**Hand-over note: slab lifter for stone yards**

I visited a stone processor that moves polished slabs from rack to saw under a light crane. Slings chip the edges and take two people. They want a compressed-air vacuum lifter that hangs on the crane hook. One worker should be able to turn the slab by hand between upright and flat. We expect to sell 60 a year.

- **Load:** 500 kg with the slab flat, 250 kg with it upright. EN 13155 applies, and the grip must hold at least twice the rated load.
- **Slabs:** 20 to 30 mm thick. The smallest is 1.5 x 0.6 m. Those stood upright go up to 3.0 x 1.2 m, at that size no more than 25 mm thick. The largest, 3.2 x 1.9 m, are only carried flat.
- **Support:** a slab may overhang the outermost grip by 400 mm at most, on any side.
- **Turning:** a full 90 degrees, held securely at both ends. The worker's force stays below 200 N with a 250 kg slab gripped at its middle.
- **Crane:** the hook is DIN 15401 no. 1 on a 630 kg hoist, and the lifter may weigh 110 kg at most. With the slab flat, the hook may bear no more than 750 mm above the slab.
- **Supply:** air at 6 bar through a DN 7.2 plug, 150 l/min of free air at most. There is no electricity at the hook.
- **Safety:** if the air fails, the slab must stay held for five minutes. Low vacuum must be both seen and heard. One knock or one pull must not release a slab.
- **Surroundings:** water, stone dust and some oil in the air. Slabs often come wet from the saw.
- **Adjustment:** by hand, without tools, between slab sizes.

---

**How much grip, and in how many places**

Flat, the grip must hold 2 x 500 kg, or 9.8 kN. Upright, only friction carries the slab. At a friction of 0.5 on dry stone, 2 x 250 kg again needs 9.8 kN of suction.

A 160 mm cup would seal on 156 mm. At -0.7 bar it would hold 19,100 mm² x 0.07 N/mm² = 1.34 kN, and ten would hold 13.4 kN, or 2.7 times the flat load. But the worst-loaded cup can carry 710 N, which leaves a factor of 1.9, and on wet stone, at a friction of 0.25, ten would hold only 170 kg upright.

So the cups are 194 mm and seal on 190 mm: 28,400 mm² x 0.07 N/mm² = 1.99 kN. Ten hold 19.9 kN, or 4.1 times the flat load, and 170 x (190 / 156)² = 252 kg upright on wet stone. Eight would stop at 202 kg there. Four cups of about 300 mm would hold as much as the ten, but each would carry 1.2 kN of a thin slab instead of 490 N.

A stiff slab on a bending frame does not load its cups equally, so each cup hangs on a spring preloaded to 400 N (44 N/mm x 9 mm). A cup asked for more yields by up to 8.5 mm and passes load to its neighbours.

**Reaching both the small and the large slab**

Two cups sit on each of four crossbars, which slide along two arms. Two more sit on a fixed centre bar. Drawn in, the ten cups cover 1.43 x 0.47 m. Drawn out, they cover 2.58 x 1.28 m, which leaves an overhang of about 310 mm on the largest slab.

Clamp levers hold the crossbars and star knobs hold the cups. Upright, a knob keeps its cup from sliding down the bar. At 3 N m an M8 stud presses with 3 / (0.2 x 0.008) = 1.9 kN. Two faces at a friction of 0.15 then hold 560 N, against 267 N of slab share and holder.

**Turning 250 kg by hand**

With the tilt axis on the line of the arms, a 30 mm slab's centre would lie 141 mm in front of it. That is 2,453 N x 0.141 m = 346 N m, or about 650 N at a handle 535 mm away. A gear or cylinder would cope, but would add mass.

I put the axis 36 mm behind the slab instead. The slab then turns with 2,453 x 0.051 = 125 N m, and the frame's own weight, behind the axis, takes back about 50. The remaining 75 N m needs 140 N at the T-handle.

A sprung 16 mm pin drops into one of two holes, 230 mm from the axis, and carries about 330 N. Set screws stop the swing where the pin meets its hole.

**A backbone that gets past the uprights**

One straight beam through both cheeks would be the simplest frame. Laid flat, it would swing to between 55 and 125 mm above the axis, into the uprights. So each arm ends at the outside of a cheek, and a 70 x 70 x 4 mm tube lower down joins the two sides. It swings into a throat in the uprights with 2 mm to spare at the neck and 3 mm above.

That tube is also the vacuum reserve, 2.8 litres, which saves a separate vessel. Ten cups still hold twice 500 kg at -0.35 bar, but a wet upright slab of 250 kg would then be about to slip. I therefore allow a fall to -0.5 bar only. Falling there from -0.7 bar takes 0.2 x 2.8 = 0.56 litre of air, so cups and hoses together may leak 0.1 l/min over five minutes.

The arms are 70 x 50 x 4 mm S355. With both bars outermost, an arm carries 981 N x (0.918 + 0.724) m = 1.61 kN m at the cheek. On a section modulus of 15.6 cm³ that is 103 MPa. The long side lies the way a flat slab bends it; turned the other way, the arm would be 1.7 times as flexible.

**Hanging it on the hook**

The bail is two 10 mm uprights, joined by a 12 mm hook plate and a cross tube. The hook bears 611 mm above the tilt axis, just over the top edge of a 1.2 m slab gripped at its middle. A much shorter bail would put the hook block beside the slab.

Each pivot carries about 2.8 kN. A 20 mm shoulder screw turns in a bronze bush at about 11 MPa, which suits slow turning by hand. Washers locate the left bush, beside the pin. The right one floats 3 mm each way, because two weldments never match exactly.

**Making and keeping the vacuum**

An electric pump would need a supply cable, so ejectors make the vacuum. A 1 mm nozzle at 7 bar absolute passes 0.785 mm² x 7 x 0.2 = 1.1 l/s, or 66 l/min. Two use 132 l/min; a third would break the limit.

Air is drawn from the cups through hose blocks, the main pipe, the main valve and a filter into the tank. From there it passes a non-return valve and a water trap to the ejectors. If the supply fails, the non-return valve closes and the tank stays joined to the cups.

The main valve vents the cups. It has a sprung lock, so a thumb must press before the sleeve moves. All ten cups fit every slab, so no cup has a tap and no side has a valve: the alarm would miss whatever was left shut. The price is that one leaking cup stops the lift. A 9 V battery runs the lamps and sounder through a vacuum switch.

Only two vacuum hoses cross the tilt axis: the suction hose and the alarm's thin sensing hose. Both have slack for the full swing.

**Sixty a year**

This volume suits sawn tube, laser-cut plate and turned pins, without stampings or castings. Plates are welded on a bar through the pivot holes, which are reamed first. The bail is powder-coated; frame and bars are zinc-plated after welding. The cup rubber is the one moulded piece, at 600 a year. Valves, gauges, filters, fittings, lamps and star knobs are bought.

**Assembly and service**

The tank is tapped and cleaned before its ends are welded shut, then leak-tested and oiled inside. The frame goes into the bail from the cups' side and gets its pivot screws, plunger and stop screws. Cups slide onto the bars and bars onto the arms, each followed by its end stop. Pipework, ejectors, air inlet and hoses come last. The filter opens with clips, the tank has a drain, and the battery sits in a drawer.

**Check against the brief**

- **500 kg flat, held twice:** met in total, at 4.1. For the worst cup with all bars outermost I estimate 710 N, and its 1.99 kN is 2.8 times that. At twice the load, though, the springs have bottomed at 400 + 44 x 8.5 = 774 N, the worst cup's share can more than double, and its lip may use up all its 11 mm of reach. Keeping the inner bars inboard eases it. Whether the lip still reaches the slab must be proof-loaded with all bars outermost.
- **250 kg upright:** met on dry stone, at 4.1. On wet stone, at a friction of 0.25, the limit is 252 kg by calculation. That leaves nothing in hand, so the rubber's friction on wet polished slabs must be measured.
- **Slab sizes and overhang:** met, with 1.43 x 0.47 m drawn in, which fits the smallest slab, and about 310 mm of overhang where 400 is allowed.
- **Turning force:** 140 N by estimate, against a limit of 200 N, to be tested. The pin holds both ends of the 90 degrees, but the load's centre is not in line with the hook, so a full load hangs about 4 degrees off level when flat and 6 off plumb when upright. That stays open: the stone yard must be asked whether its saw and rack can take a slab at those angles, or else the eye has to be moved for each position, and raised so that the hook clears an upright slab.
- **Mass:** about 100 kg by estimate, with 110 allowed, to be weighed. With a 500 kg slab that puts 600 kg on the 630 kg hoist.
- **Hook height:** met, 647 mm above the slab, and 750 is the most. The eye takes the no. 1 hook, but I estimate only 8 mm between the hook's back and an upright slab, to be tested.
- **Air:** met by calculation, 132 l/min out of 150. The coupling takes the DN 7.2 plug.
- **Five minutes without air:** to be tested.
- **Warning:** missed when the vacuum is weaker than -0.1 bar or the battery is dead, as the alarm is then silent. Otherwise met for all ten cups, by a red lamp and a 100 dB sounder that start when the -0.7 bar contact is open, since nothing can shut one off from the vacuum switch. A contact on the main valve must power the alarm until the cups are vented, with a second battery in reserve. The contact's mounting, its lead across the tilt axis and the change from one battery to the other have to be worked out.
- **Release:** met for the grip, with two actions at the main valve. Missed for the tilt: one pull on the plunger frees it, and a gripped slab then swings. A lever with a thumb lock on the T-handle must draw the pin instead, through a cable, so that the hand which frees the slab already holds it. The lever's stroke and the cable's way across the tilt axis have to be worked out.
- **Adjustment without tools:** met, with four clamp levers and ten star knobs, all turned by hand.
- **Strength under EN 13155:** to be tested. The tank wall beside cheek and packing is the most stressed place, at an estimated 150 MPa.
- **Wet surroundings:** the welded steel parts are coated outside. Inside the tank only an oil film prevents rust, so it must be drained and re-oiled. A washable mesh filter keeps coarse stone dust out of the tank, and the nitrile cups stand oil. The alarm box has no seals in the model yet: its lid, lamps, sounder, vacuum switch and drawer need them, and then a spray test.

The model below still lacks the alarm's contact, second battery and seals, and the lever and cable for the pin. It can't be released before they are in, since each keeps a slab from falling or swinging.

design.py (build123d, millimetres) builds the pieces and their assembly, and ends with product, the parts list, where each made piece names the folder of its shop programs. Its other words: bodies: what moves as one, the first standing still; joins: how the copies of a body hold; joints: a tree, each at 0 in the pose drawn; stops: copies that meet at the end of a range; springs: their two ends; cables: drawn only; order: each copy with the way it comes from, and how far; show: about six seconds of the product at work; stands: false if it is held, hung or bolted down; mounted: what a wall, door or bench holds; carries: the load of its use; yearly: how many are made in a year; spec: the ratings, loads, sizes and flows of such a product; drives: what moves each axis; tools: tool points with their payload. Part 1 of 3:

FILE: design.py
"""Ten-cup compressed-air slab lifter with hand tilt: 500 kg flat, 250 kg upright."""
import math
from collections import defaultdict

from build123d import *


# ---------------------------------------------------------------- sizes
# Heights count from the axis of the arms. The cups face +y.
X, Y, Z = Vector(1, 0, 0), Vector(0, 1, 0), Vector(0, 0, 1)

# Threads: major diameter, pitch, tap drill. G is ISO 228 pipe thread, made up with anaerobic sealant, which also sets each fitting's way.
M4, M6, M8, M10, M16 = (4, 0.7, 3.3), (6, 1, 5), (8, 1.25, 6.8), (10, 1.5, 8.5), (16, 2, 14)
M22F, M24F, M30F = (22, 1.5, 20.5), (24, 1.5, 22.5), (30, 1.5, 28.5)
G18, G14, G38 = (9.73, 0.907, 8.8), (13.16, 1.337, 11.8), (16.66, 1.337, 15.25)
STUB, SOCKET = 8, 10  # length of a fitting's male thread, depth of its female one

# Box tubes: side, wall, corner radius. Those that take another tube inside are bought with the seam scarfed
ARM, SLEEVE, BAR = (50, 4, 8), (60, 4, 8), (35, 2.5, 5)
ARM_DEEP, SLEEVE_DEEP, ARM_Y = 70, 80, -10  # the arms lie with their long side the way a flat slab bends them
TANK, CROSS_TUBE, STEM = (70, 4, 8), (30, 3, 5), (28, 3, 5)
PLAY, CUP_PLAY = 1, 0.75  # a side: between two tubes, and between a bar and the folded cup sleeve
PLATE, SHEET, BEND_R = 10, 3, 3

# Tilt axis and index; the axis lies close behind the cups, so that the frame's own weight balances much of an upright slab's
PIVOT_Y, TILT = 80, 90
INDEX = Vector(-196, 121)  # the plunger from the tilt axis, as (y, z)
INDEX_FLAT = INDEX.rotate(Axis.Z, TILT)
INDEX_RIM, PIN_D, INDEX_HOLE, INDEX_MOUTH, STROKE = 21, 16, 16.4, 18, 11
PIVOT_D, BUSH_D, BUSH_L, FLANGE_D, FLANGE_T, WASHER_T, END_FLOAT = 20, 25, 11, 36, 2.5, 3, 0.5
PIVOT_HEAD, PIVOT_THREAD, PIVOT_HOLE = (24, 10), 26, 16.1  # thread and lock nut lie behind the arm
HOUSING_RELIEF = (21.8, 3)  # diameter and width of the thread relief
TILT_STOP, TILT_STOP_Z, TILT_STOP_GAP = (22, 20, 10), 115, 3  # a tapped lug on the left cheek, behind the upright
FLAT_STOP_X, STOP_SCREWS = -234, (20, 40)  # the flat stop is in the cross tube; the lengths of the two set screws

# Bail
BAIL_X, BAIL_Y, CHEEK_GAP, UPRIGHT_W, UPRIGHT_TOP = 247, 35, 6, 60, 600
BAND_FRONT, BAND_BACK = BAIL_Y - PIVOT_Y - UPRIGHT_W / 2, BAIL_Y - PIVOT_Y + UPRIGHT_W / 2
FOOT_R, NECK_FRONT, NECK_BACK, NECK_LOW, NECK_HIGH, CRANK_TOP = 24, -33, 6, 65, 143, 230  # the uprights are cranked round the tank's way
CHEEK_X = BAIL_X + PLATE + CHEEK_GAP
HOOK_T, HOOK_Z, HOOK_END, HOOK_PEAK, HOOK_FLAT = 12, 506, 92, 134, 80
EYE_D, EYE_Z, EYE_TOP = 76, 74, 105  # takes a crane hook to DIN 15401 no. 1, whose back clears an upright slab
EAR_R, EAR_ROOT, EAR_KNEE = 29, 240, -110
CROSS_Y, CROSS_Z, CROSS_VENT_X = -11, 163, 205
SHELF_X, SHELF_BACK, SHELF_FRONT, APRON, APRON_ANGLE = -60, 70, -37, 90, 60
SHELF_Z = CROSS_Z + CROSS_TUBE[0] / 2 + SHEET
HOSE_Y, SHELF_NOTCH_X = 13, -112  # the notch passes the suction hose and the upper centre cup's knob
PANEL_X, PANEL_Y, PANEL_Z, ROOF, PANEL_HOLE = 78, 37, (238, 485), 90, 4.5
INLET_Y, INLET_Z, CLAMP, CLAMP_PITCH, INLET_D = -15, 535, (42, 30, 16), 26, 18  # DIN 3015-1, size 2

# Tilting frame
ARM_END, TANK_END, TANK_Y, TANK_Z = 1256, 372, -25, -70
TANK_FRONT, TANK_BACK = TANK_Y - TANK[0] / 2, TANK_Y + TANK[0] / 2
TANK_TOP, TANK_BOTTOM = TANK_Z + TANK[0] / 2, TANK_Z - TANK[0] / 2
ARM_ROOT = CHEEK_X + PLATE
CHEEK_BACK, CHEEK_TOP, CHEEK_FINGER, HANGING_HOLE = 26, 130, 14, (-155, 12)
PACKING_W, PACKING_Y = 40, -17  # between arm and tank
END_T, END_R, DRAIN_Z = 6, 17, -94
PIPE_D, PIPE_WALL, PIPE_Z, PIPE_HOLE, PIPE_THREAD, PIPE_RUN_OUT = 17.2, 2.3, -285, 18, 13, 3  # DN 10 pipe
PIPE_END_X, MAIN_TEE_X, MIDDLE_TEE_X = 424, -329, 81
BOSS_D, BOSS_H, BOSS_HOLE, SPIGOT_D = 26, 10, 21, 20.8
FILTER_AT, CHECK_AT, PLUG_X = (-354, -80), (346, -62), -85
CARRIER_W, CARRIER_Z, CARRIER_BOTTOM, DOWEL_Z = 120, -17, -155, 13
CARRIER_T, BAR_PLATE_T = 8, 12
CARRIER_BOLTS = [(0, CARRIER_Z), (-42, -138), (42, -138)]
GUSSET_X, GUSSET_H, GUSSET_L = 38, 53, 58

# Crossbars: place along the arms, upper cup, lower cup, the clamp lever's bearing
BARS = [(-1145, 350, -315, -45), (-603, 331, -322, -112), (507, 290, -332, -60), (1168, 304, -356, -135)]
BAR_L, SLEEVE_L, STOP_IN, STOP_HEAD = 1200, 100, 10, 10
BAR_Y = ARM_Y + SLEEVE_DEEP / 2 + BAR[0] / 2
CENTRE_ENDS, CENTRE_CUPS, CENTRE_PORT_ANGLE = (-480, 455), (399, -332), 40
HANDLE_D, HANDLE_WALL, HANDLE_L, HANDLE_Z, STEM_L, STEM_NOTCH = 20, 3, 590, -535, 170, 6
BLOCK, BLOCK_T, BLOCK_PORT, BLOCK_SCREW, BLOCK_SINK = 50, 35, 21, 17, 9
BLOCK_HOLE, BLOCK_HEAD = 4.5, 8
CENTRE_BLOCK, CENTRE_BLOCK_Z = (35, 30, 25), -60
KNOB_PAD = (20, 30, 8)  # gives the knob its thread
LEVER_TURN, KNOB_TURN = 45, 360  # enough to free a slide; the lever ratchets on, and both screw right out
CAP_T = 4
HANG = BAR_L / 2 + CAP_T + PLAY  # the arms' axis, with the bar caps just touching the floor

# Cups, from the back of the disc
CUP_D, DISC_D = 194, 174
CUP_H, DISC_T, PAD_H, WEB, DISC_BOSS, DISC_KEY = 31, 14, 20, 3, (56, 18), (6, 3, 2)  # the key groove: height, width, depth
PAD_RINGS, PAD_W, DRAINS, DRAIN_W = (84, 76, 59, 35), 4, 8, 4
CUP_SLEEVE_L, CUP_PLATE, CUP_PLATE_T, CUP_BOLT, PORT_R, NOTCH_W = 80, 90, 5, 35, 45, 28
CUP_SLEEVE_IN = BAR[0] + 2 * CUP_PLAY
CUP_SLEEVE_W, CUP_SLEEVE_H = CUP_SLEEVE_IN + 2 * SHEET, CUP_SLEEVE_IN + SHEET
PLATE_BACK = CUP_SLEEVE_IN / 2 + CUP_PLATE_T

# Spring holder between plate and cup, from the back of the plate: a cup that is asked for more than its share yields, and passes the load on
CAGE_D, CAGE_T, CAGE_NOTCH, CAN_D, CAN_BORE, CAN_DEPTH, CAN_L, CUP_STEM, CUP_TRAVEL = 116, 11, 44, 44, 37, 36, 39, 20, 8.5
SPRING_CAP, SPRING_CAP_D, SPRING_CAP_SEAT, SPRING_SEAT, GUIDE_PLAY = (36.4, 2.5), 26, 20, -2, 0.3
CUP_SPRING = dict(wire=4.5, outer=36, active_coils=3, free_length=47, fitted_length=CAN_DEPTH - SPRING_SEAT)
DISC_AT = CAN_L - DISC_T
CUP_BACK = PLATE_BACK + DISC_AT

# Air equipment
EJECTOR, EJECTOR_AXIS, EJECTOR_X, EJECTOR_YS = (50, 30, 30), 12, -189, (-21, 47)
EJECTOR_SCREWS = [(-17, -10), (17, -10)]
NOZZLE_D, NOZZLE_L, NOZZLE_NOSE, NOZZLE_TIP, ORIFICE, THROAT, CHAMBER_X = 8, 6, 6.5, 2.6, 1, 2.4, 3
NOZZLE_FLARE = [(1.6, 1.5), (1.3, 2.5)]  # bore and depth from the tip: the hidden Laval cone is drilled in two steps
FEED_TUBE, FEED_SOCKET, TRAP_HALF = 40, 12, 32
MAIN_VALVE = dict(name="Main valve", thread=G38, flats=22, base=6, sleeve=(35, 42), travel=10, top=14, stem=20, bore=8, port=6.5, lock="Valve lock")  # its sleeve uncovers the lower port, which vents the cups
AIR_VALVE = dict(name="Air valve", thread=G14, flats=19, base=5, sleeve=(28, 30), travel=7, top=12, stem=16, bore=7, port=10)
LOCK_W, LOCK_TRAVEL, THUMB_D, THUMB_OUT = 7, 3, 18, 20
GAUGE_D, GAUGE_Z = 63, 45
FILTER_D, FILTER_L, FILTER_PORT = 80, 70, (68, 45)
CHECK_L, TAIL_L, BARB_L, BARB_PITCH, BARB_H, TAIL_KNEE, TAIL_SWIVEL = 60, 27, 20, 5, 0.6, 11, 25
HOSE_D, THIN_D = 17, 10
TAILS = {"Hose tail": (G14, HOSE_D, 0), "Large tail": (G38, HOSE_D, 0), "Thin tail": (G14, THIN_D, 0), "Angled tail": (G14, HOSE_D, 45)}  # thread, hose, angle
CLIPS = {HOSE_D: "Hose clip", THIN_D: "Thin clip"}

# Plunger, along its axis from the inner face of the ear
HOUSING_D, HOUSING_NOSE, HOUSING_L, HOUSING_FLOOR, COLLAR = 22, -13, 55, 50, (27, 10)
PIN_TIP, PIN_BACK, PIN_STEP_D, PIN_STEM_D, PIN_TOP = -25, 16, 10.5, 8, 70
E_CLIP, CROSS_PIN, CROSS_PIN_AT = (7, 14, 0.9), (3, 26), 63  # DIN 6799: groove, outside, thickness
KNOB_D, KNOB_HEAD, KNOB_FROM, KNOB_FLOOR, KNOB_NECK, KNOB_TO = 27, 34, 14, 57, 67, 76
SPRING = dict(wire=1.5, outer=15, active_coils=8, free_length=41, fitted_length=HOUSING_FLOOR - PIN_BACK)

# Alarm, from the middle of the box's back: right, up, forward
BOX, BOX_D, LID_D, BOX_WALL, BOX_SCREW, BOX_X, BOX_Z = 120, 60, 15, 3, 52, 162, 395
LAMPS, SWITCH_AT, DRAWER_AT, SOUNDER_AT = [(-32, 24), (32, 24)], (12, 20), (26, 42), (0, 37)
DRAWER, DRAWER_FLANGE = (58, 34, 24), (2, 43, 30)
BOARD, BOARD_T, BOARD_V, BOARD_W, BOARD_HOLES = (80, 40), 1.6, -28, 12, (70, 30)
BOARD_PLUGS, PLUG_V = {"J1": (-22, 4), "J2": (-5, 5), "J3": (9, 2), "J4": (21, 3)}, 14  # place along the board, and pins

# Threaded fittings: thread, the first end (M or F), its distance from the centre, and the other ends (way, distance, kind)
FITTINGS = {
    "Elbow": (G14, "M", 18, [(X, 18, "F")]),
    "Long elbow": (G14, "M", 38, [(X, 18, "F")]),
    "Female elbow": (G14, "F", 18, [(X, 18, "F")]),
    "Female tee": (G14, "F", 18, [(X, 18, "F"), (Z, 18, "F")]),
    "Corner elbow": (G14, "M", 40, [(X, 18, "F"), (Y, 18, "F")]),
    "Branch tee": (G14, "M", 38, [(X, 18, "F"), (-X, 18, "F")]),
    "Swivel tee": (G14, "M", 16, [(X, 18, "F"), (Z, 16, "M")]),
    "Pipe elbow": (G38, "F", 22, [(X, 22, "F")]),
    "Street elbow": (G38, "M", 22, [(X, 22, "F")]),
    "Pipe tee": (G38, "F", 22, [(X, 22, "F"), (Z, 22, "F")]),
    "Street tee": (G38, "M", 31, [(X, 22, "F"), (Z, 22, "F")]),
}
FITTING_SIZES = {G14: (17, 21, 17, 8), G38: (21, 26, 22, 11)}  # body, collar, across flats, bore
PIPE_FACE = FITTINGS["Pipe tee"][2]
LEFT_PIPE_L = MIDDLE_TEE_X - MAIN_TEE_X - 2 * (PIPE_FACE - STUB)
RIGHT_PIPE_L = PIPE_END_X - MIDDLE_TEE_X - 2 * (PIPE_FACE - STUB)
NIPPLE_L = MAIN_TEE_X + PIPE_END_X - 2 * (PIPE_FACE - STUB)


# ---------------------------------------------------------------- holes that are drilled
def bore(at, along, d, depth, **more):
    return dict(at=tuple(Vector(at)), along=tuple(along), d=d, depth=depth, **more)


def tapped(at, along, thread, length, depth=None):
    return bore(at, along, thread[2], depth or length + 2 * thread[1], tap=thread[0], pitch=thread[1], tap_depth=length)


def tapped_through(at, along, thread, wall):
    return tapped(at, along, thread, wall + 2 * thread[1], wall + 4 * thread[1])


def reamed(at, along, d, depth):
    return bore(at, along, d - 0.25, depth, ream=d)


def corners(a, b):
    return [(i * a, j * b) for i in (-1, 1) for j in (-1, 1)]


BUSH_SEAT = [reamed((0, 0, PLATE), -Z, BUSH_D, PLATE + 3)]
LEFT_UPRIGHT_HOLES = BUSH_SEAT + [tapped_through((INDEX.X, INDEX.Y, PLATE), -Z, M24F, PLATE)] + [
    tapped_through((INLET_Y - PIVOT_Y + s * CLAMP_PITCH / 2, INLET_Z, PLATE), -Z, M6, PLATE) for s in (-1, 1)]
LEFT_CHEEK_HOLES = [bore((p.X, p.Y, PLATE), -Z, PIN_D, PLATE + 3, ream=d, countersink=mouth)
                    for p, d, mouth in ((Vector(), PIVOT_HOLE, PIVOT_HOLE + 0.6), (INDEX, INDEX_HOLE, INDEX_MOUTH), (INDEX_FLAT, INDEX_HOLE, INDEX_MOUTH))] + [
    bore((*HANGING_HOLE, PLATE), -Z, 6, PLATE + 2)]
RIGHT_CHEEK_HOLES = [{**LEFT_CHEEK_HOLES[0], "at": (0, 0, 0), "along": tuple(Z)}]
TILT_STOP_HOLES = [tapped_through((0, 0, TILT_STOP[2]), -Z, M8, TILT_STOP[2])]
TANK_BOSS_HOLES = [tapped_through((0, 0, BOSS_H), -Z, G38, BOSS_H + TANK[1])]
TANK_HOLES = [bore((-TANK[0] / 2, z - TANK_Z, x), X, BOSS_HOLE, TANK[1] + 2) for x, z in (FILTER_AT, CHECK_AT)] + [
    bore((0, TANK[0] / 2, PLUG_X), -Y, BOSS_HOLE, TANK[1] + 2)]
DRAIN_HOLES = [tapped_through((0, DRAIN_Z, END_T), -Z, G14, END_T)]
CROSS_TUBE_HOLES = [bore((-CROSS_TUBE[0] / 2, 0, CROSS_VENT_X), X, 4, CROSS_TUBE[1] + 2),  # vent for welding and the oven
                    tapped_through((0, -CROSS_TUBE[0] / 2, FLAT_STOP_X), Y, M8, CROSS_TUBE[0])]
ARM_HOLES = [bore((s * ARM_DEEP / 2, 0, ARM_END - ARM_ROOT - STOP_IN), -X * s, 6.6, ARM[1] + 2) for s in (-1, 1)]
# The bars' stop screws are fully threaded, and both walls are tapped in one pass
BAR_HOLES = [tapped_through((0, -BAR[0] / 2, s * (BAR_L / 2 - STOP_IN)), Y, M6, BAR[0]) for s in (-1, 1)]
CENTRE_BAR_HOLES = [tapped_through((0, -BAR[0] / 2, CENTRE_ENDS[1] - STOP_IN), Y, M6, BAR[0]), bore((0, -BAR[0] / 2, CENTRE_ENDS[0] + STOP_IN), Y, 6.6, BAR[0] + 2)]
STEM_FOOT = HANDLE_D / 2 - STEM_NOTCH
STEM_HOLES = [tapped_through((0, -STEM[0] / 2, CENTRE_ENDS[0] + STOP_IN - HANDLE_Z), Y, M6, STEM[0])]
SLEEVE_HOLES = [bore((0, -SLEEVE[0] / 2, 0), Y, 12.5, SLEEVE[1] + 2)] + [
    tapped_through((-SLEEVE_DEEP / 2, s * BLOCK_SCREW, s * BLOCK_SCREW), X, M4, SLEEVE[1]) for s in (-1, 1)]
CUP_SLEEVE_HOLES = [bore((0, -CUP_SLEEVE_W / 2, CUP_SLEEVE_W / 2), Y, 9, SHEET + 2)]
KNOB_PAD_HOLES = [tapped_through((0, 0, KNOB_PAD[2]), -Z, M8, KNOB_PAD[2])]
DOWEL_HOLES = [bore((0, DOWEL_Z, CARRIER_T), -Z, 5.9, CARRIER_T + 3, ream=6.1)]
BAR_PLATE_HOLES = [bore((0, DOWEL_Z, BAR_PLATE_T), -Z, 5.8, BAR_PLATE_T + 3, ream=6)] + [tapped_through((x, z, BAR_PLATE_T), -Z, M10, BAR_PLATE_T) for x, z in CARRIER_BOLTS]
CAGE_HOLES = [tapped_through((x, y, 0), Z, M8, CAGE_T) for x, y in corners(CUP_BOLT, CUP_BOLT)]
DISC_HOLES = [tapped((0, 0, 0), Z, M6, 12.5, 14), tapped_through((PORT_R, 0, 0), Z, G14, DISC_T)]
SHELF_HOLES = [bore((EJECTOR_X + x, -(y0 + y), 0), Z, 4.5, SHEET + 2) for y0 in EJECTOR_YS for x, y in EJECTOR_SCREWS] + [
    bore((FLAT_STOP_X, -CROSS_Y, 0), Z, 10, SHEET + 2)]  # for the key of the flat stop
PIN_HOLES, KNOB_HOLES = [[bore((-d / 2, 0, CROSS_PIN_AT), X, CROSS_PIN[0], d + 1)] for d in (PIN_STEM_D, KNOB_D)]
BLOCK_GALLERY = [bore(-way * BLOCK / 2 + Z * BLOCK_PORT, way, 9, BLOCK + 2) for way in (X, Y)]
BLOCK_HOLES = BLOCK_GALLERY + [tapped(-way * BLOCK / 2 + Z * BLOCK_PORT, way, G14, 11, 14) for way in (X, -X, Y, -Y)]
BLOCK_SCREWS = [(s * BLOCK_SCREW, s * BLOCK_SCREW) for s in (-1, 1)]
CENTRE_BLOCK_HOLES = [bore((-CENTRE_BLOCK[0] / 2, 0, CENTRE_BLOCK[2] / 2), X, G14[2], CENTRE_BLOCK[0] + 2)] + [
    tapped(-way * CENTRE_BLOCK[0] / 2 + Z * CENTRE_BLOCK[2] / 2, way, G14, 11, 14) for way in (X, -X)]
AIR_IN, AIR_OUT = Vector(EJECTOR[0] / 2, 0, EJECTOR_AXIS), Vector(-EJECTOR[0] / 2, 0, EJECTOR_AXIS)
NOZZLE_SEAT = 17  # depth of the nozzle's shoulder under the air inlet
THROAT_END = EJECTOR[0] / 2 + CHAMBER_X
EJECTOR_HOLES = [
    bore((CHAMBER_X, 0, EJECTOR[2]), -Z, 5, EJECTOR[2] - EJECTOR_AXIS + 3), tapped((0, 0, EJECTOR[2]), -Z, G14, 9.5, 11.5),  # suction chamber
    tapped(AIR_IN, -X, G18, 9.5, 11), bore(AIR_IN, -X, NOZZLE_D - 0.2, NOZZLE_SEAT, ream=NOZZLE_D), bore(AIR_IN, -X, 4, EJECTOR[0] - THROAT_END),
    tapped(AIR_OUT, X, G18, 9.5, 11), bore(AIR_OUT, X, 4, 14), bore(AIR_OUT, X, 3, 16),  # stepped diffuser
    bore(AIR_OUT + X * 11, X, THROAT, THROAT_END - 12),  # throat, from the floor of the silencer's port
] + [tapped((x, y, 0), Z, M4, 9, 11) for x, y in EJECTOR_SCREWS]


# ---------------------------------------------------------------- features
UP = (Align.CENTER, Align.CENTER, Align.MIN)
CUT = Mode.SUBTRACT
POINT = 0.3  # height of a 118 degree drill's point, in diameters


def profile(points):
    """A half section (r, z) to revolve about z."""
    with BuildSketch(Plane.XZ) as sketch:
        Polygon(*points, align=None)
    return sketch.sketch


def rod(at, along, d, length, mode=Mode.ADD):
    with Locations(Plane(at, z_dir=along)):
        Cylinder(d / 2, length, align=UP, mode=mode)


def hexagon(at, along, flats, length, mode=Mode.ADD):
    with BuildSketch(Plane(at, z_dir=along) if abs(along.Z) < 0.99 else Plane(at, X, along)) as sketch:
        RegularPolygon(flats / 2, 6, major_radius=False)
    extrude(sketch.sketch, length, dir=along, mode=mode)


def drill(holes):
    for hole in holes:
        at, along, d = Vector(hole["at"]), Vector(hole["along"]), hole.get("ream", hole["d"])
        with Locations(Plane(at, z_dir=along)):
            add(Solid.revolve(profile([(0, 0), (d / 2, 0), (d / 2, hole["depth"]), (0, hole["depth"] + POINT * d)]).face(), 360, Axis.Z), mode=CUT)
        if "tap" in hole:
            rod(at, along, hole["tap"], hole["tap_depth"], CUT)
        if "countersink" in hole:
            with Locations(Plane(at, z_dir=along)):
                Cone(hole["countersink"] / 2, 0, hole["countersink"] / 2, align=UP, mode=CUT)


def box_tube(section, start, end, holes=(), deep=None):
    side, wall, r = section
    deep = deep or side
    with BuildPart() as part:
        with BuildSketch(Plane.XY.offset(start)):
            RectangleRounded(deep, side, r)
            RectangleRounded(deep - 2 * wall, side - 2 * wall, r - wall, mode=CUT)
        extrude(amount=end - start)
        drill(holes)
    return part.part


def turned(points, holes=()):
    with BuildPart() as part:
        revolve(profile(points), Axis.Z)
        drill(holes)
    return part.part


def polar(centre, r, angle):
    return Vector(centre) + Vector(r, 0).rotate(Axis.Z, angle)


def near(sketch, *points):
    return [sketch.vertices().sort_by_distance(Vector(p))[0] for p in points]


def folded_section(back, bend_at, angle, flange):
    """A sheet that lies on z = 0 from y = back to bend_at, and is folded up there."""
    centre = Vector(bend_at, BEND_R + SHEET)
    out = Vector(flange, 0).rotate(Axis.Z, angle)
    with BuildSketch(Plane.YZ) as sketch:
        with BuildLine():
            outer = CenterArc(centre, BEND_R + SHEET, -90, angle)
            inner = CenterArc(centre, BEND_R, -90, angle)
            Polyline(outer @ 1, outer @ 1 + out, inner @ 1 + out, inner @ 1)
            Polyline(inner @ 0, (back, SHEET), (back, 0), outer @ 0)
        make_face()
    return sketch.sketch


# ---------------------------------------------------------------- bail
def make_hook_plate():
    with BuildPart() as part:
        with BuildSketch() as sketch:
            Polygon((-BAIL_X, 0), (BAIL_X, 0), (BAIL_X, HOOK_END), (HOOK_FLAT / 2, HOOK_PEAK), (-HOOK_FLAT / 2, HOOK_PEAK), (-BAIL_X, HOOK_END), align=None)
            fillet(sketch.vertices().group_by(Axis.Y)[-1], 120)
        extrude(amount=HOOK_T)
        with BuildSketch() as eye:
            with Locations((0, EYE_Z)):
                Circle(EYE_D / 2)
            with Locations((0, EYE_TOP)):
                Rectangle(EYE_D, EYE_D, align=(Align.CENTER, Align.MIN), mode=CUT)
            fillet(eye.vertices().group_by(Axis.Y)[-1], 16)
        extrude(amount=HOOK_T, mode=CUT)
    return part.part


UPRIGHT_BACK = [(NECK_BACK, NECK_LOW), (NECK_BACK, NECK_HIGH), (BAND_BACK, CRANK_TOP), (BAND_BACK, UPRIGHT_TOP), (BAND_FRONT, UPRIGHT_TOP)]
UPRIGHT_THROAT = [(NECK_FRONT, NECK_HIGH), (NECK_FRONT, NECK_LOW)]


def make_left_upright():
    """Its ear carries the plunger; the tank lies in the throat under the ear when the frame is flat."""
    tab, low, high = INLET_Y - PIVOT_Y - CLAMP[0] / 2 - 3, INLET_Z - CLAMP[1] / 2, INLET_Z + CLAMP[1] / 2
    lug = [(BAND_FRONT, high), (tab, high), (tab, low), (BAND_FRONT, low)]
    with BuildPart() as part:
        with BuildSketch() as sketch:
            with BuildLine():
                foot = CenterArc((0, 0), FOOT_R, 188, 187)
                ear = CenterArc(INDEX, EAR_R, 125, 178)
                Polyline(foot @ 1, *UPRIGHT_BACK, *lug, (BAND_FRONT, EAR_ROOT), ear @ 0)
                Polyline(ear @ 1, (EAR_KNEE, NECK_HIGH), *UPRIGHT_THROAT, foot @ 0)
            make_face()
            fillet(near(sketch, *lug, *UPRIGHT_BACK[-2:]), 5)
            fillet(near(sketch, UPRIGHT_THROAT[0], (EAR_KNEE, NECK_HIGH)), TANK[2])
            fillet(near(sketch, (BAND_FRONT, EAR_ROOT)), 30)
        extrude(amount=PLATE)
        drill(LEFT_UPRIGHT_HOLES)
    return part.part


def make_right_upright():
    nose = CROSS_Y - PIVOT_Y - CROSS_TUBE[0] / 2 - 6
    with BuildPart() as part:
        with BuildSketch() as sketch:
            with BuildLine():
                foot = CenterArc((0, 0), FOOT_R, 188, 187)
                Polyline(foot @ 1, *UPRIGHT_BACK, (BAND_FRONT, EAR_ROOT), (nose, SHELF_Z + 10), (nose, NECK_HIGH), *UPRIGHT_THROAT, foot @ 0)
            make_face()
            fillet(near(sketch, *UPRIGHT_BACK[-2:], (nose, NECK_HIGH)), 5)
            fillet(near(sketch, UPRIGHT_THROAT[0]), TANK[2])
            fillet(near(sketch, (BAND_FRONT, EAR_ROOT), (nose, SHELF_Z + 10)), 20)
        extrude(amount=PLATE)
        drill(BUSH_SEAT)
    return part.part


def make_cross_tube():
    return box_tube(CROSS_TUBE, -BAIL_X, BAIL_X, CROSS_TUBE_HOLES)


def shelf_notch():
    with BuildSketch() as sketch:
        with Locations((SHELF_NOTCH_X, -CROSS_Y - CROSS_TUBE[0] / 2 + CROSS_TUBE[2])):
            RectangleRounded(2 * (SHELF_X - SHELF_NOTCH_X), 2 * SHELF_BACK, 10, align=(Align.MIN, Align.MAX))
    return sketch.sketch


def make_shelf():
    """Lies on its top face; the apron slopes down toward the operator."""
    with BuildPart() as part:
        extrude(Pos(-BAIL_X) * folded_section(-SHELF_BACK, -SHELF_FRONT, APRON_ANGLE, APRON), BAIL_X + SHELF_X, dir=X)
        extrude(shelf_notch(), SHEET, dir=Z, mode=CUT)
        drill(SHELF_HOLES)
    return part.part


PANEL_BEND = PANEL_Z[1] - BOX_Z - BEND_R - SHEET
PANEL_HOLES = corners(BOX_SCREW, BOX_SCREW) + [(s * u, z - BOX_Z) for s in (-1, 1) for u, z in ((62, 467), (42, 268), (62, 249))]


def make_alarm_panel():
    with BuildPart() as part:
        extrude(Pos(PANEL_X - BOX_X) * folded_section(PANEL_Z[0] - BOX_Z, PANEL_BEND, 90, ROOF), BAIL_X - PANEL_X, dir=X)
        with Locations(*PANEL_HOLES):
            Cylinder(PANEL_HOLE / 2, SHEET, align=UP, mode=CUT)
    return part.part


BUSH_GRIP = 0.06  # pressed into the upright, which closes the bore to the pivot's size
BUSH_OD, BUSH_BORE = BUSH_D + BUSH_GRIP, PIVOT_D + BUSH_GRIP


def make_pivot_bush():
    r, fit = BUSH_BORE / 2, BUSH_OD / 2
    return turned([(r, -BUSH_L + 0.5), (r + 0.5, -BUSH_L), (fit - 0.5, -BUSH_L), (fit, -BUSH_L + 0.5), (fit, 0), (FLANGE_D / 2, 0),
                   (FLANGE_D / 2, FLANGE_T), (r + 0.5, FLANGE_T), (r, FLANGE_T - 0.5)])


SHANK_D, SHANK_L = PIVOT_D - 0.15, BUSH_L + FLANGE_T + 2 * WASHER_T + END_FLOAT  # greased, and easy enough for two welded frames to line up
PIVOT_TIP = -SHANK_L - PLATE + 1 - PIVOT_THREAD


def make_pivot_screw():
    """A shoulder screw: a nut draws the shoulder against the cheek, and the shank runs in the bush."""
    r, t = SHANK_D / 2, M16[0] / 2
    with BuildPart() as part:
        hexagon((0, 0, 0), Z, *PIVOT_HEAD)
        revolve(profile([(0, 0), (15, 0), (15, PIVOT_HEAD[1] - 2), (11, PIVOT_HEAD[1]), (0, PIVOT_HEAD[1])]), Axis.Z, mode=Mode.INTERSECT)
        revolve(profile([(0, 0), (r, 0), (r, -SHANK_L + 0.3), (r - 0.3, -SHANK_L), (t, -SHANK_L), (t, PIVOT_TIP + 1.5), (t - 1.5, PIVOT_TIP), (0, PIVOT_TIP)]), Axis.Z)
    return part.part


def make_plunger_housing():
    t, r, (neck, wide) = M24F[0] / 2, HOUSING_D / 2, HOUSING_RELIEF
    with BuildPart() as part:
        hexagon((0, 0, 0), Z, *COLLAR)
        revolve(profile([(0, HOUSING_NOSE), (t - 1, HOUSING_NOSE), (t, HOUSING_NOSE + 1), (t, -wide), (neck / 2, -wide), (neck / 2, 0), (r, 0),
                         (r, HOUSING_L - 0.5), (r - 0.5, HOUSING_L), (0, HOUSING_L)]), Axis.Z)
        rod((0, 0, HOUSING_NOSE), Z, PIN_D, HOUSING_FLOOR - HOUSING_NOSE, CUT)
        rod((0, 0, HOUSING_FLOOR), Z, PIN_STEM_D + 0.2, HOUSING_L - HOUSING_FLOOR, CUT)
    return part.part


PIN_FIT, PIN_STEP, PIN_FILLET, CLIP_GROOVE = PIN_D - 0.06, HOUSING_FLOOR - STROKE, 0.6, E_CLIP[2] + 0.05


def make_plunger_pin():
    """An E-clip behind the housing keeps it in, with the knob or without."""
    r, step, stem = PIN_FIT / 2, PIN_STEP_D / 2, PIN_STEM_D / 2
    with BuildPart() as part:
        with BuildSketch(Plane.XZ) as sketch:
            Polygon((0, PIN_TIP), (r - 1.5, PIN_TIP), (r, PIN_TIP + 1.5), (r, PIN_BACK), (step, PIN_BACK), (step, PIN_STEP), (stem, PIN_STEP),
                    (stem, PIN_TOP - 0.8), (stem - 0.8, PIN_TOP), (0, PIN_TOP), align=None)
            fillet(near(sketch, (step, PIN_BACK)), PIN_FILLET)
            with Locations((E_CLIP[0] / 2, HOUSING_L + E_CLIP[2])):
                Rectangle(stem, CLIP_GROOVE, align=(Align.MIN, Align.MAX), mode=CUT)
        revolve(axis=Axis.Z)
        drill(PIN_HOLES)
    return part.part


def coil(spring):
    r = spring["outer"] / 2
    return turned([(r - spring["wire"], 0), (r, 0), (r, spring["fitted_length"]), (r - spring["wire"], spring["fitted_length"])])


def make_plunger_spring():
    return coil(SPRING)


KNOB_BORE, KNOB_SEAT = HOUSING_D + 0.5, PIN_STEM_D + 0.1


def make_plunger_knob():
    r, head = KNOB_D / 2, KNOB_HEAD / 2
    return turned([(KNOB_BORE / 2, KNOB_FROM), (r, KNOB_FROM), (r, KNOB_NECK), (head, KNOB_NECK + 1), (head, KNOB_TO - 3), (head - 3, KNOB_TO), (0, KNOB_TO),
                   (0, PIN_TOP + 1), (KNOB_SEAT / 2, PIN_TOP + 1), (KNOB_SEAT / 2, KNOB_FLOOR), (KNOB_BORE / 2, KNOB_FLOOR)], KNOB_HOLES)


def make_ejector():
    with BuildPart() as part:
        Box(*EJECTOR, align=UP)
        drill(EJECTOR_HOLES)
    return part.part


NOZZLE_OD = NOZZLE_D + 0.04  # pressed into the ejector; the air pushes it onto its shoulder
NOZZLE_PROFILE = [(0, -NOZZLE_NOSE), (NOZZLE_TIP / 2, -NOZZLE_NOSE), (1.75, -NOZZLE_NOSE + 2), (1.75, 0), (NOZZLE_OD / 2 - 0.4, 0), (NOZZLE_OD / 2, 0.4), (NOZZLE_OD / 2, NOZZLE_L), (0, NOZZLE_L)]
NOZZLE_INLET = (2.5, 8)


def make_nozzle():
    """The air expands in the flare after the orifice, and leaves as a jet that fits the ejector's throat."""
    flare = [bore((0, 0, -NOZZLE_NOSE), Z, *step) for step in NOZZLE_FLARE]
    return turned(NOZZLE_PROFILE, [bore((0, 0, NOZZLE_L), -Z, *NOZZLE_INLET), bore((0, 0, NOZZLE_L), -Z, ORIFICE, NOZZLE_L + NOZZLE_NOSE + 1)] + flare)


# ---------------------------------------------------------------- tilting frame
def make_left_cheek():
    """A quadrant with an index hole for each position; the tank lies in its notch."""
    front, rim = TANK_FRONT - PIVOT_Y, INDEX.length + INDEX_RIM
    start = math.degrees(math.atan2(INDEX.Y, INDEX.X))
    with BuildPart() as part:
        with BuildSketch() as sketch:
            with BuildLine():
                top = CenterArc(INDEX, INDEX_RIM, 90, start - 90)
                CenterArc((0, 0), rim, start, TILT)
                tail = CenterArc(INDEX_FLAT, INDEX_RIM, start + TILT, 360 - start - TILT)
                Polyline(tail @ 1, (front, TANK_BOTTOM - 5), (front, TANK_TOP), (CHEEK_BACK, TANK_TOP), (CHEEK_BACK, CHEEK_TOP), top @ 0)
            make_face()
            fillet(near(sketch, (CHEEK_BACK, TANK_TOP)), 40)
            fillet(near(sketch, (CHEEK_BACK, CHEEK_TOP), (front, TANK_TOP)), TANK[2] - 1)
        extrude(amount=PLATE)
        drill(LEFT_CHEEK_HOLES)
    return part.part


def make_right_cheek():
    front, low = TANK_FRONT - PIVOT_Y, TANK_BOTTOM - 10
    with BuildPart() as part:
        with BuildSketch() as sketch:
            Polygon((front - CHEEK_FINGER, low), (front, low), (front, TANK_TOP), (CHEEK_BACK, TANK_TOP), (CHEEK_BACK, CHEEK_TOP), (front - CHEEK_FINGER, CHEEK_TOP), align=None)
            fillet(near(sketch, (CHEEK_BACK, TANK_TOP), (front - CHEEK_FINGER, CHEEK_TOP)), 40)
            fillet(near(sketch, (CHEEK_BACK, CHEEK_TOP), (front, TANK_TOP), (front, low), (front - CHEEK_FINGER, low)), 6)
        extrude(amount=PLATE)
        drill(RIGHT_CHEEK_HOLES)
    return part.part


def make_tilt_stop():
    with BuildPart() as part:
        Box(*TILT_STOP, align=UP)
        drill(TILT_STOP_HOLES)
    return part.part


def make_tank():
    return box_tube(TANK, -TANK_END, TANK_END, TANK_HOLES)


def make_tank_boss():
    r, spigot = BOSS_D / 2, SPIGOT_D / 2
    return turned([(0, -TANK[1]), (spigot - 0.5, -TANK[1]), (spigot, -TANK[1] + 0.5), (spigot, 0), (r, 0), (r, BOSS_H - 0.5), (r - 0.5, BOSS_H), (0, BOSS_H)], TANK_BOSS_HOLES)


def pipe_arm(half, top, holes=()):
    """A plate that tapers from the tank down to an eye round the vacuum main."""
    with BuildPart() as part:
        with BuildSketch() as sketch:
            with BuildLine():
                eye = CenterArc((0, PIPE_Z), END_R, 185, 170)
                Polyline(eye @ 1, (half, TANK_BOTTOM - 8), (half, top), (-half, top), (-half, TANK_BOTTOM - 8), eye @ 0)
            make_face()
            if top > TANK_BOTTOM:
                fillet(sketch.vertices().group_by(Axis.Y)[-1], TANK[2])
            with Locations((0, PIPE_Z)):
                Circle(PIPE_HOLE / 2, mode=CUT)
        extrude(amount=END_T)
        drill(holes)
    return part.part


def make_left_end_plate():
    return pipe_arm(TANK[0] / 2, TANK_TOP)


def make_right_end_plate():
    return pipe_arm(TANK[0] / 2, TANK_TOP, DRAIN_HOLES)


def make_middle_arm():
    return pipe_arm(TANK[0] / 2 - TANK[2], TANK_BOTTOM)


PACKING = (PACKING_W, -TANK_TOP - ARM[0] / 2, TANK_END - ARM_ROOT)


def make_packing():
    with BuildPart() as part:
        Box(*PACKING, align=UP)
    return part.part


def make_arm():
    return box_tube(ARM, 0, ARM_END - ARM_ROOT, ARM_HOLES, ARM_DEEP)


def round_topped_plate(thick, clear, holes):
    with BuildPart() as part:
        with BuildSketch() as sketch:
            with BuildLine():
                crown = CenterArc((0, CARRIER_Z), CARRIER_W / 2, 0, 180)
                Polyline(crown @ 1, (-CARRIER_W / 2, CARRIER_BOTTOM), (CARRIER_W / 2, CARRIER_BOTTOM), crown @ 0)
            make_face()
            fillet(sketch.vertices().group_by(Axis.Y)[0], 2)
            if clear:
                with Locations(*CARRIER_BOLTS):
                    Circle(clear / 2, mode=CUT)
        extrude(amount=thick)
        drill(holes)
    return part.part


def make_carrier_plate():
    return round_topped_plate(CARRIER_T, 11, DOWEL_HOLES)


def make_bar_plate():
    """Welded to the centre bar, behind the carrier plate"""
    return round_topped_plate(BAR_PLATE_T, 0, BAR_PLATE_HOLES)


def make_gusset():
    with BuildPart() as part:
        with BuildSketch():
            Polygon((0, 0), (0, GUSSET_H), (-10, GUSSET_H), (-GUSSET_L, 6), (-GUSSET_L, 0), align=None)
        extrude(amount=PLATE)
    return part.part


def threaded_pipe(length):
    r, t, inside = PIPE_D / 2, G38[0] / 2, PIPE_D / 2 - PIPE_WALL
    end = [(inside, 0), (t - 1, 0), (t, 1), (t, PIPE_THREAD + PIPE_RUN_OUT), (r, PIPE_THREAD + PIPE_RUN_OUT)]
    return turned(end + [(a, length - z) for a, z in reversed(end)])


def make_left_pipe():
    return threaded_pipe(LEFT_PIPE_L)


def make_right_pipe():
    return threaded_pipe(RIGHT_PIPE_L)


# ---------------------------------------------------------------- bars and cups
def make_crossbar():
    return box_tube(BAR, -BAR_L / 2, BAR_L / 2, BAR_HOLES)


def make_bar_sleeve():
    return box_tube(SLEEVE, -SLEEVE_L / 2, SLEEVE_L / 2, SLEEVE_HOLES, SLEEVE_DEEP)


def make_centre_bar():
    return box_tube(BAR, *CENTRE_ENDS, CENTRE_BAR_HOLES)


def make_handle_stem():
    with BuildPart() as part:
        add(box_tube(STEM, STEM_FOOT, STEM_FOOT + STEM_L, STEM_HOLES))
        rod(-X * STEM[0], X, HANDLE_D, 2 * STEM[0], CUT)
    return part.part


def make_handle_tube():
    r, half = HANDLE_D / 2, HANDLE_L / 2
    return turned([(r - HANDLE_WALL, -half), (r, -half), (r, half), (r - HANDLE_WALL, half)])


def make_hose_block():
    with BuildPart() as part:
        Box(BLOCK, BLOCK, BLOCK_T, align=UP)
        with Locations(*[(x, y, BLOCK_T) for x, y in BLOCK_SCREWS]):
            CounterBoreHole(BLOCK_HOLE / 2, BLOCK_HEAD / 2, BLOCK_SINK, BLOCK_T)
        drill(BLOCK_HOLES)
    return part.part


def make_centre_block():
    with BuildPart() as part:
        Box(*CENTRE_BLOCK, align=UP)
        drill(CENTRE_BLOCK_HOLES)
    return part.part


def make_cup_sleeve():
    """A folded channel, which the cup plate closes: it has no seam inside, and its width is made, not bought."""
    with BuildPart() as part:
        with BuildSketch(Plane.YZ):
            for wall, mode in ((0, Mode.ADD), (SHEET, CUT)):
                with Locations((0, wall)):
                    RectangleRounded(CUP_SLEEVE_W - 2 * wall, 2 * CUP_SLEEVE_H, BEND_R + SHEET - wall, align=(Align.CENTER, Align.MIN), mode=mode)
            Rectangle(CUP_SLEEVE_W, 2 * CUP_SLEEVE_H, mode=Mode.INTERSECT)
        extrude(amount=CUP_SLEEVE_L / 2, both=True)
        drill(CUP_SLEEVE_HOLES)
    return part.part


def make_knob_pad():
    with BuildPart() as part:
        Box(*KNOB_PAD, align=UP)
        drill(KNOB_PAD_HOLES)
    return part.part


def make_cup_plate():
    with BuildPart() as part:
        with BuildSketch() as sketch:
            RectangleRounded(CUP_PLATE, CUP_PLATE, 6)
            with Locations((PORT_R, 0)):
                SlotOverall(NOTCH_W + 8, NOTCH_W, mode=CUT)
            fillet(near(sketch, (CUP_PLATE / 2, NOTCH_W / 2), (CUP_PLATE / 2, -NOTCH_W / 2)), 2)
            with Locations(*corners(CUP_BOLT, CUP_BOLT)):
                Circle(9 / 2, mode=CUT)
            Circle(CAN_BORE / 2 + 0.5, mode=CUT)  # room for the spring cap
        extrude(amount=CUP_PLATE_T)
    return part.part


CAGE_PROFILE = [(CAN_BORE / 2 + 0.5, 0), (CAGE_D / 2 - 1, 0), (CAGE_D / 2, 1), (CAGE_D / 2, CAGE_T), (CAN_D / 2, CAGE_T), (CAN_D / 2, CAN_L - 0.5), (CAN_D / 2 - 0.5, CAN_L),
                (CUP_STEM / 2 + GUIDE_PLAY, CAN_L), (CUP_STEM / 2 + GUIDE_PLAY, CAN_DEPTH), (CAN_BORE / 2, CAN_DEPTH), (CAN_BORE / 2, 0.5)]


def make_spring_cage():
    """Bolted to the cup plate. The spring stands in its can, on which the disc slides; the notch passes the outlet."""
    with BuildPart() as part:
        revolve(profile(CAGE_PROFILE), Axis.Z)
        with BuildSketch():
            with Locations((PORT_R + CAGE_NOTCH / 2, 0)):
                SlotOverall(2 * CAGE_NOTCH, CAGE_NOTCH)
        extrude(amount=CAGE_T, mode=CUT)
        drill(CAGE_HOLES)
    return part.part


def make_cup_spring():
    return coil(CUP_SPRING)


SPRING_CAP_TOP, SPRING_CAP_END, SPRING_CAP_PILOT, SPRING_CAP_HOLES = SPRING_SEAT - SPRING_CAP[1], CAN_DEPTH - CUP_TRAVEL, CUP_STEM + 0.1, (11, 6.6)


def make_spring_cap():
    """Screwed to the disc's stem: its flange preloads the spring, and its end stops on the can's floor."""
    flange, r, (head, hole) = SPRING_CAP[0] / 2, SPRING_CAP_D / 2, SPRING_CAP_HOLES
    return turned([(head / 2, SPRING_CAP_TOP), (flange, SPRING_CAP_TOP), (flange, SPRING_SEAT), (r, SPRING_SEAT), (r, SPRING_CAP_END - 0.5), (r - 0.5, SPRING_CAP_END),
                   (SPRING_CAP_PILOT / 2, SPRING_CAP_END), (SPRING_CAP_PILOT / 2, DISC_AT), (hole / 2, DISC_AT), (hole / 2, SPRING_CAP_SEAT), (head / 2, SPRING_CAP_SEAT)])


KEY_LOW, KEY_HIGH, KEY_R = DISC_KEY[0], DISC_KEY[0] + DISC_KEY[1], DISC_D / 2 - DISC_KEY[2]
DISC_FACE = [(DISC_D / 2, KEY_LOW), (KEY_R, KEY_LOW), (KEY_R, KEY_HIGH), (DISC_D / 2, KEY_HIGH), (DISC_D / 2, DISC_T - 1), (DISC_D / 2 - 1, DISC_T),
             (DISC_BOSS[0] / 2, DISC_T), (DISC_BOSS[0] / 2, DISC_T + WEB)]  # where the rubber is bonded
DISC_PROFILE = [(0, 0), (DISC_D / 2 - 1, 0), (DISC_D / 2, 1), *DISC_FACE[:-1], (DISC_BOSS[0] / 2, DISC_BOSS[1]), (0, DISC_BOSS[1])]
CUP_OUTSIDE = [(DISC_D / 2, 2), (DISC_D / 2 + 5, 2), (CUP_D / 2 - 3, DISC_T + WEB), (CUP_D / 2, CUP_H - 1), (CUP_D / 2, CUP_H)]
DISC_RECESS = CAN_D + 2 * GUIDE_PLAY


def make_cup_disc():
    """The rubber keys into the groove in its rim; the ring recess in its back takes the spring cage and leaves the stem."""
    with BuildPart() as part:
        revolve(profile(DISC_PROFILE), Axis.Z)
        with BuildSketch():
            Circle(DISC_RECESS / 2)
            Circle(CUP_STEM / 2, mode=CUT)
        extrude(amount=DISC_T, mode=CUT)
        drill(DISC_HOLES)
    return part.part


def make_cup_rubber():
    """Nitrile of 45 Shore A, vulcanised onto the disc: a soft lip and four rings of narrow ribs, between which water drains."""
    floor = DISC_T + WEB
    with BuildPart() as part:
        revolve(profile(CUP_OUTSIDE + [(CUP_D / 2 - 2, CUP_H), (DISC_D / 2 + 2, floor)] + DISC_FACE[::-1]), Axis.Z)
        with BuildSketch(Plane.XY.offset(floor)):
            for r in PAD_RINGS:
                Circle(r)
                Circle(r - PAD_W, mode=CUT)
            with PolarLocations(0, DRAINS // 2, angular_range=180):
                Rectangle(DISC_D, DRAIN_W, mode=CUT)
        extrude(amount=PAD_H - floor)
        rod((PORT_R, 0, DISC_T), Z, 17, WEB, CUT)
    return part.part


def make_alarm_board():
    with BuildPart() as part:
        with BuildSketch():
            RectangleRounded(*BOARD, 2)
            with GridLocations(*BOARD_HOLES, 2, 2):
                Circle(3.2 / 2, mode=CUT)
        extrude(amount=BOARD_T)
    return part.part


# ---------------------------------------------------------------- bought: fasteners and hardware
def shank(d, length):
    return [(0, -length), (d / 2 - 0.6, -length), (d / 2, -length + 0.6), (d / 2, 0)]


def make_cap_screw(d, length):
    head, key = 1.5 * d + 1, d - 1
    with BuildPart() as part:
        revolve(profile(shank(d, length) + [(head / 2, 0), (head / 2, 0.9 * d), (0.45 * head, d), (0, d)]), Axis.Z)
        hexagon((0, 0, d), -Z, key, 0.55 * d, CUT)
    return part.part


def make_hex_bolt(d, length, flange=0):
    flats, high = {6: (10, 4), 8: (13, 8), 10: (16, 6.4)}[d]
    with BuildPart() as part:
        hexagon((0, 0, 0), Z, flats, high)
        revolve(profile([(0, 0), (flats, 0), (flats, high - 0.3 * flats), (flats / 2 - 0.2, high), (0, high)]), Axis.Z, mode=Mode.INTERSECT)
        revolve(profile(shank(d, length) + ([(flange / 2, 0), (flange / 2, 1.2), (0, 3.5)] if flange else [(0, 0)])), Axis.Z)
    return part.part


def make_pan_screw(d, length, head, high, point=0):
    tip = [(0, -length), (0.3, -length), (d / 2, point - length), (d / 2, 0)] if point else shank(d, length)
    with BuildPart() as part:
        revolve(profile(tip + [(head / 2, 0), (head / 2, 0.5 * high), (0.32 * head, high), (0, high)]), Axis.Z)
        with Locations((0, 0, high)), PolarLocations(0, 2, angular_range=180):
            Box(0.5 * head, 0.12 * head, high, mode=CUT)
    return part.part


def make_set_screw(d, length):
    with BuildPart() as part:
        revolve(profile(shank(d, length) + [(0, 0)]), Axis.Z)
        hexagon((0, 0, 0), -Z, d / 2, 0.75 * d, CUT)
    return part.part


def make_e_clip():
    groove, outside, thick = E_CLIP
    with BuildPart() as part:
        with BuildSketch():
            Circle(outside / 2)
            Circle(groove / 2, mode=CUT)
            Rectangle(outside, 0.87 * groove, align=(Align.MIN, Align.CENTER), mode=CUT)
        extrude(amount=thick)
    return part.part


def make_cross_pin():
    d, length = CROSS_PIN
    with BuildPart() as part:
        Cylinder(d / 2, length)
        Cylinder(0.3 * d, length, mode=CUT)
        Box(d, 0.3, length, align=(Align.MIN, Align.CENTER, Align.CENTER), mode=CUT)
    return part.part


def make_washer(inside, outside, thick):
    return turned([(inside / 2, 0), (outside / 2, 0), (outside / 2, thick), (inside / 2, thick)])


def make_dowel():
    return turned([(0, 0), (2.4, 0), (3, 0.6), (3, 15.4), (2.4, 16), (0, 16)])


def make_nut(thread, flats, high, pilot=0, collar=0):
    with BuildPart() as part:
        hexagon((0, 0, 0), Z, flats, high)
        if pilot:
            rod((0, 0, 0), -Z, pilot, 1)
        if collar:
            rod((0, 0, high), Z, 0.94 * flats, collar)
        rod((0, 0, -1), Z, thread[0], high + collar + 1, CUT)
    return part.part


KNOB_STUD, LEVER_STUD = 25, 20


def make_star_knob():
    """Its origin is the tip of the stud."""
    with BuildPart() as part:
        with BuildSketch(Plane.XY.offset(KNOB_STUD + 10)) as sketch:
            Circle(20)
            with PolarLocations(22, 6):
                Circle(6.5, mode=CUT)
            fillet(sketch.vertices(), 2.5)
        extrude(amount=15)
        revolve(profile([(0, 0), (17, KNOB_STUD + 10), (21, KNOB_STUD + 14), (21, KNOB_STUD + 20), (15, KNOB_STUD + 25), (0, KNOB_STUD + 25)]), Axis.Z, mode=Mode.INTERSECT)
        revolve(profile([(0, 0), (3.2, 0), (4, 0.8), (4, KNOB_STUD), (7, KNOB_STUD), (9, KNOB_STUD + 11), (0, KNOB_STUD + 11)]), Axis.Z)
    return part.part

def make_clamp_lever():
    with BuildPart() as part:
        revolve(profile([(0, 0), (4, 0), (5, 1), (5, LEVER_STUD), (8, LEVER_STUD), (8, 30), (10.5, 31), (11, 50), (8, 54), (0, 54)]), Axis.Z)
        for x, z, wide, thick in ((2, 46, 17, 13), (30, 52, 13, 8), (62, 64, 12, 7), (76, 65, 11, 7)):
            with BuildSketch(Plane.YZ.offset(x)):
                with Locations((0, z)):
                    RectangleRounded(wide, thick, 2.5)
        loft(ruled=True)
    return part.part


def make_bar_cap():
    """A plug, notched for the stop screw; its gripping ribs are drawn as one tight face"""
    side, wall, r = BAR
    with BuildPart() as part:
        with BuildSketch():
            RectangleRounded(side + 1, side + 1, r)
        extrude(amount=CAP_T)
        chamfer(part.edges().group_by(Axis.Z)[-1], 1)
        with BuildSketch():
            RectangleRounded(side - 2 * wall + 0.06, side - 2 * wall + 0.06, r - wall)
            Rectangle(side - 4 * wall, side - 4 * wall, mode=CUT)
        extrude(amount=-12)
        with Locations((0, 0, -14)), PolarLocations(side / 2, 4):
            Box(16, 8, 16, mode=CUT)
    return part.part


def make_handle_cap():
    r = HANDLE_D / 2 - 0.25  # stretched over the tube
    return turned([(0, 0), (r, 0), (r, -21), (r + 2, -21), (r + 3.5, 0), (r + 2, 3), (0, 3)])


def make_clamp_half():
    with BuildPart() as part:
        with Locations((0, 0, 0.5)):
            Box(CLAMP[0], CLAMP[1], CLAMP[2] - 0.5, align=UP)
        rod(-Y * CLAMP[1], Y, INLET_D, 2 * CLAMP[1], CUT)
        with GridLocations(CLAMP_PITCH, 0, 2, 1):
            Cylinder(3.3, CLAMP[2], align=UP, mode=CUT)
    return part.part


def make_clamp_cover():
    with BuildPart() as part:
        with BuildSketch():
            RectangleRounded(CLAMP[0], CLAMP[1], 3)
            with GridLocations(CLAMP_PITCH, 0, 2, 1):
                Circle(3.3, mode=CUT)
        extrude(amount=3)
    return part.part


def make_cable_tie():
    """Round the cross tube and the hose behind it."""
    side, _, r = CROSS_TUBE
    with BuildPart() as part:
        for grow, mode in ((1.2, Mode.ADD), (0, CUT)):
            with BuildSketch() as sketch:
                half, far, loop = side / 2 + grow, HOSE_Y - CROSS_Y + HOSE_D / 2 + grow, HOSE_D / 2 + grow
                Polygon((-half, -half), (half, -half), (far, -loop), (far, loop), (half, half), (-half, half), align=None)
                fillet(sketch.vertices(), r + grow)
            extrude(amount=4.8, mode=mode)
    return part.part


# ---------------------------------------------------------------- bought: air and vacuum parts
def fitting_ends(name):
    _, kind, reach, others = FITTINGS[name]
    return Z * reach, [(-Z, reach, kind)] + others


def make_fitting(name):
    """Its origin is the face of its first end."""
    thread = FITTINGS[name][0]
    body, collar, flats, passage = FITTING_SIZES[thread]
    centre, ends = fitting_ends(name)
    with BuildPart() as part:
        with Locations(Location(centre, (20, 30, 10))):
            Sphere(body / 2 + 1)
        for way, far, kind in ends:
            rod(centre + way * 3, way, body - 0.4 * ends.index((way, far, kind)), far - 4)
            if kind == "M":
                hexagon(centre + way * far, -way, flats + 1, 4)
                rod(centre + way * far, way, thread[0], STUB)
            else:
                rod(centre + way * far, -way, collar, 6)
        for k, (way, far, kind) in enumerate(ends):
            rod(centre - way * 2, way, passage - 0.3 * k, far + STUB + 2, CUT)
            if kind == "F":
                rod(centre + way * far, -way, thread[0], SOCKET, CUT)
    return part.part


def adaptor(male, length, female, passage, flats=0, d=0):
    """A straight fitting: a male thread below z = 0, a body, and a female thread or a second male one on top."""
    with BuildPart() as part:
        hexagon((0, 0, 0), Z, flats, length) if flats else rod((0, 0, 0), Z, d, length)
        rod((0, 0, 0), -Z, male[0], STUB)
        rod((0, 0, length), -Z, female[0], SOCKET, CUT) if female else rod((0, 0, length), Z, male[0], STUB)
        rod((0, 0, -STUB), Z, passage, length + 2 * STUB, CUT)
    return part.part


# Straight fittings: male thread, length, female thread, bore, across flats, diameter
ADAPTORS = {
    "Extension": (G14, 14, G14, 8, 19, 0), "Nipple": (G14, 6, None, 8, 17, 0), "Pipe extension": (G38, 20, G38, 11, 22, 0),
    "Long extension": (G14, 34, G14, 8, 17, 0), "Wing extension": (G38, 72, G38, 11, 22, 0),
    "Reducing bush": (G38, 6, G14, 8, 19, 0), "Feed tube": (G18, FEED_TUBE, None, 6, 0, 10.2), "Feed socket": (G14, FEED_SOCKET, G18, 6, 17, 0),
    "Swivel union": (G14, EJECTOR_YS[1] - EJECTOR_YS[0] - 2 * FITTINGS["Female tee"][2], None, 8, 17, 0),
}


def make_adaptor(name):
    return adaptor(*ADAPTORS[name])


def make_socket(length, d, low, high):
    with BuildPart() as part:
        rod((0, 0, 0), Z, d, length)
        rod((0, 0, 0), Z, low[0], SOCKET, CUT)
        rod((0, 0, length), -Z, high[0], SOCKET, CUT)
        rod((0, 0, 0), Z, 7, length, CUT)
    return part.part


def barb_plane(name):
    angle = TAILS[name][2]
    return Plane((0, 0, TAIL_KNEE if angle else 0), X.rotate(Axis.Y, angle), Z.rotate(Axis.Y, angle))


def make_hose_tail(name):
    """The hose is pushed over three barbs, up to the shoulder."""
    (thread, hose, angle), plane = TAILS[name], barb_plane(name)
    r, shoulder = 0.3 * hose, TAIL_L - BARB_L
    barbs = [p for z in range(shoulder + BARB_PITCH, TAIL_L, BARB_PITCH) for p in ((r, z), (r + BARB_H, z), (r + BARB_H, z + 2))]
    with BuildPart() as part:
        hexagon((0, 0, 0), Z, FITTING_SIZES[thread][2], 5)
        rod((0, 0, 0), -Z, thread[0], STUB)
        if angle:
            rod((0, 0, 0), Z, 2 * r + 3, TAIL_KNEE)
            with Locations(Location(plane.origin, (20, 30, 10))):
                Sphere(r + 2)
        revolve(plane * profile([(0, 1), (r + 1.2, 1), (r + 1.2, shoulder), (r, shoulder), *barbs, (r - 0.3, TAIL_L), (0, TAIL_L)]), Axis(plane.origin, plane.z_dir))
        rod((0, 0, -STUB), Z, 2 * r - 2.2, STUB + plane.origin.Z + 2, CUT)
        rod(plane.origin, plane.z_dir, 2 * r - 2.4, TAIL_L, CUT)
    return part.part


def make_hose_clip(hose):
    """An ear clip, which hand pincers close, and nip off to free the hose; drawn with the hose wall that it squeezes onto the barbs"""
    with BuildPart() as part:
        with BuildSketch(Plane.XY.offset(TAIL_L - BARB_L + BARB_PITCH)):
            Circle(hose / 2 + 0.7)
            with Locations((0, hose / 2 + 1)):
                Rectangle(5, 4)
            Circle(0.3 * hose + BARB_H, mode=CUT)
        extrude(amount=7)
    return part.part


def make_plug():
    with BuildPart() as part:
        hexagon((0, 0, 0), Z, 17, 6)
        rod((0, 0, 0), -Z, G14[0], STUB)
    return part.part


def make_cleaning_plug():
    with BuildPart() as part:
        revolve(profile([(0, -STUB), (G38[0] / 2, -STUB), (G38[0] / 2, 0), (10.5, 0), (10.5, 3), (7, 7), (0, 7)]), Axis.Z)
        Box(10, 10, 17, align=UP)
        chamfer(part.edges().group_by(Axis.Z)[-1], 2)
    return part.part


def make_running_nipple():
    return make_washer(11, G38[0], NIPPLE_L)


def valve_length(v):
    return v["base"] + v["sleeve"][1] + v["travel"] + v["top"]


LOCK_FOOT = MAIN_VALVE["base"] + MAIN_VALVE["sleeve"][1] + 0.3
LOCK_HEAD, LOCK_BACK = LOCK_FOOT + MAIN_VALVE["travel"], MAIN_VALVE["stem"] / 2 - 2


def valve_ports(v):
    """Heights of the two cross holes, which the sleeve's groove joins."""
    low = v["base"] + v["port"]
    return low, low + v["travel"]


def make_valve_body(v):
    length, (low, high) = valve_length(v), valve_ports(v)
    with BuildPart() as part:
        hexagon((0, 0, 0), Z, v["flats"], v["base"])
        hexagon((0, 0, length), -Z, v["flats"], v["top"])
        rod((0, 0, 0), Z, v["stem"], length)
        rod((0, 0, 0), -Z, v["thread"][0], STUB)
        rod((0, 0, length), -Z, v["thread"][0], SOCKET, CUT)
        rod((0, 0, -STUB), Z, v["bore"], STUB + low + 2, CUT)
        rod((0, 0, high - 2), Z, v["bore"], length, CUT)
        for z in (low, high):
            rod((0, -v["stem"], z), Y, 0.6 * v["bore"], 2 * v["stem"], CUT)
        if "lock" in v:
            with Locations((LOCK_BACK - LOCK_TRAVEL, 0, LOCK_FOOT - 0.05)):
                Box(v["stem"], LOCK_W + 0.1, v["travel"] + 2.3, align=(Align.MIN, Align.CENTER, Align.MIN), mode=CUT)
    return part.part
